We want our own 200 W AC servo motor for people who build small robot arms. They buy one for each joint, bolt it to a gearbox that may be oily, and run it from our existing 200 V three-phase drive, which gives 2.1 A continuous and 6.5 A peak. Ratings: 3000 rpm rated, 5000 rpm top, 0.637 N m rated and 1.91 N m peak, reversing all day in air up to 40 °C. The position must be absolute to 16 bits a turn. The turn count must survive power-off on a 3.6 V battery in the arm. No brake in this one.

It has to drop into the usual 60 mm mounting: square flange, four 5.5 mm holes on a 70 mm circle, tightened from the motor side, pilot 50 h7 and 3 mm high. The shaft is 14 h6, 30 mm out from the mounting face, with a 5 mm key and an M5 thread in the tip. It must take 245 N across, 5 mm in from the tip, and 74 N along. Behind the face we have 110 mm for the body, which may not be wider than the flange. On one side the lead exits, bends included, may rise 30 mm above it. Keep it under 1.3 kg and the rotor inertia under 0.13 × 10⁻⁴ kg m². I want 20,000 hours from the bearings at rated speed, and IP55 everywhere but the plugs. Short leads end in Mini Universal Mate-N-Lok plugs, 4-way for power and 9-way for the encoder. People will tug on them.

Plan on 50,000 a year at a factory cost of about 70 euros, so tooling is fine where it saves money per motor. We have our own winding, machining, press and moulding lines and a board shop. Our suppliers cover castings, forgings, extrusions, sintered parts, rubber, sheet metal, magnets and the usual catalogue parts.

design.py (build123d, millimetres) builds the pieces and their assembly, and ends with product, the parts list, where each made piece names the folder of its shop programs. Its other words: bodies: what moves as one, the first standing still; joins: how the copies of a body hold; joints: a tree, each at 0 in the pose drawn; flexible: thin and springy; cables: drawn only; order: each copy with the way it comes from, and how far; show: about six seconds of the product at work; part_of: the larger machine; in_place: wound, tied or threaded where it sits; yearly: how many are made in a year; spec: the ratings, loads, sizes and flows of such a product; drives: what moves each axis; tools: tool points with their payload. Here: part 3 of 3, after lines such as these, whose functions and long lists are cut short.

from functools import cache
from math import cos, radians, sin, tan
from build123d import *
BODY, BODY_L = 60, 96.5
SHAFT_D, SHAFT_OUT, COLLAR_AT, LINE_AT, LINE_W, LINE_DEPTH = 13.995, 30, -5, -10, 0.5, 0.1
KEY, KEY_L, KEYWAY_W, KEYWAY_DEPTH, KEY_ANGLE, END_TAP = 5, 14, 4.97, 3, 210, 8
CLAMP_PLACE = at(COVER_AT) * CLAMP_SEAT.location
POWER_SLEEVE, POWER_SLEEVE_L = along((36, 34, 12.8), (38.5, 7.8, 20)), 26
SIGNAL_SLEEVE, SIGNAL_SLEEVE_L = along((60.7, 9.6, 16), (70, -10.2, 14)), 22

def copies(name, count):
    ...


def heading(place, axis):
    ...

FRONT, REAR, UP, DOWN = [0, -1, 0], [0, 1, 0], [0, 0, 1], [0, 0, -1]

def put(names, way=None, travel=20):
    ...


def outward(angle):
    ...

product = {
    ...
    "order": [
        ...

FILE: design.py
        put("@light source", REAR, 15), put(copies("Base screw", 3), REAR, 22), put("Hub shim-1", REAR, 15), put("@code wheel", REAR, 15), put("Hub screw-1", REAR, 15),
        put("@electronics", REAR, 10), put(copies("Board screw", 3), REAR, 12), put("Board plug-1", DOWN, 12),
        put("Cover O-ring-1", REAR, 25), put("Encoder cover-1", REAR, 35), put(copies("Cover screw", 4), REAR, 40),
        put("Lead cap-1", UP, 20), put(copies("Cap washer", 2), UP, 10), put(copies("Cap screw", 2), UP, 20),
        *[put(names, heading(CLAMP_PLACE, (0, 0, 1)), 20) for names in ("Encoder lead bush-1", "Encoder lead ferrule-1", "Lead clamp-1", copies("Clamp collar", 2), copies("Clamp screw", 2))],
        put("Power lead sleeve-1", heading(POWER_SLEEVE, (0, 0, 1)), 30), put("Encoder lead sleeve-1", heading(SIGNAL_SLEEVE, (0, 0, 1)), 25),
        put("@power connector", UP, 30), put("@encoder connector", UP, 30),
        put("Key-1", outward(KEY_ANGLE), 10), put("Rating label-1", UP, 15),
    ],
    "show": [{"move": {"shaft": 90}, "seconds": 0.6}, {"move": {"shaft": 180}, "seconds": 0.6}, {"move": {"shaft": -180}, "seconds": 1.2},
             {"move": {"shaft": 1260}, "seconds": 2.4, "steady": True}, {"move": {"shaft": 1080}, "seconds": 1.2}],
    "part_of": "robot arm",
    "spec": {
        "grams": 1100, "volts": 200, "watts": 200, "ip": 55,  # but for the plugs, which are unsealed
        "mates": [["Front bracket-1", "PCD 70"], ["Shaft-1", "M5"]],
        "loads": [{"on": "Shaft-1", "newtons": 245, "way": [0, 0, -1], "at": [0, 5 - SHAFT_OUT, BODY / 2]},
                  {"on": "Shaft-1", "newtons": 74, "way": REAR, "at": [0, -SHAFT_OUT, BODY / 2]}, {"joint": "shaft", "newton_metres": 1.91}],
    },
}
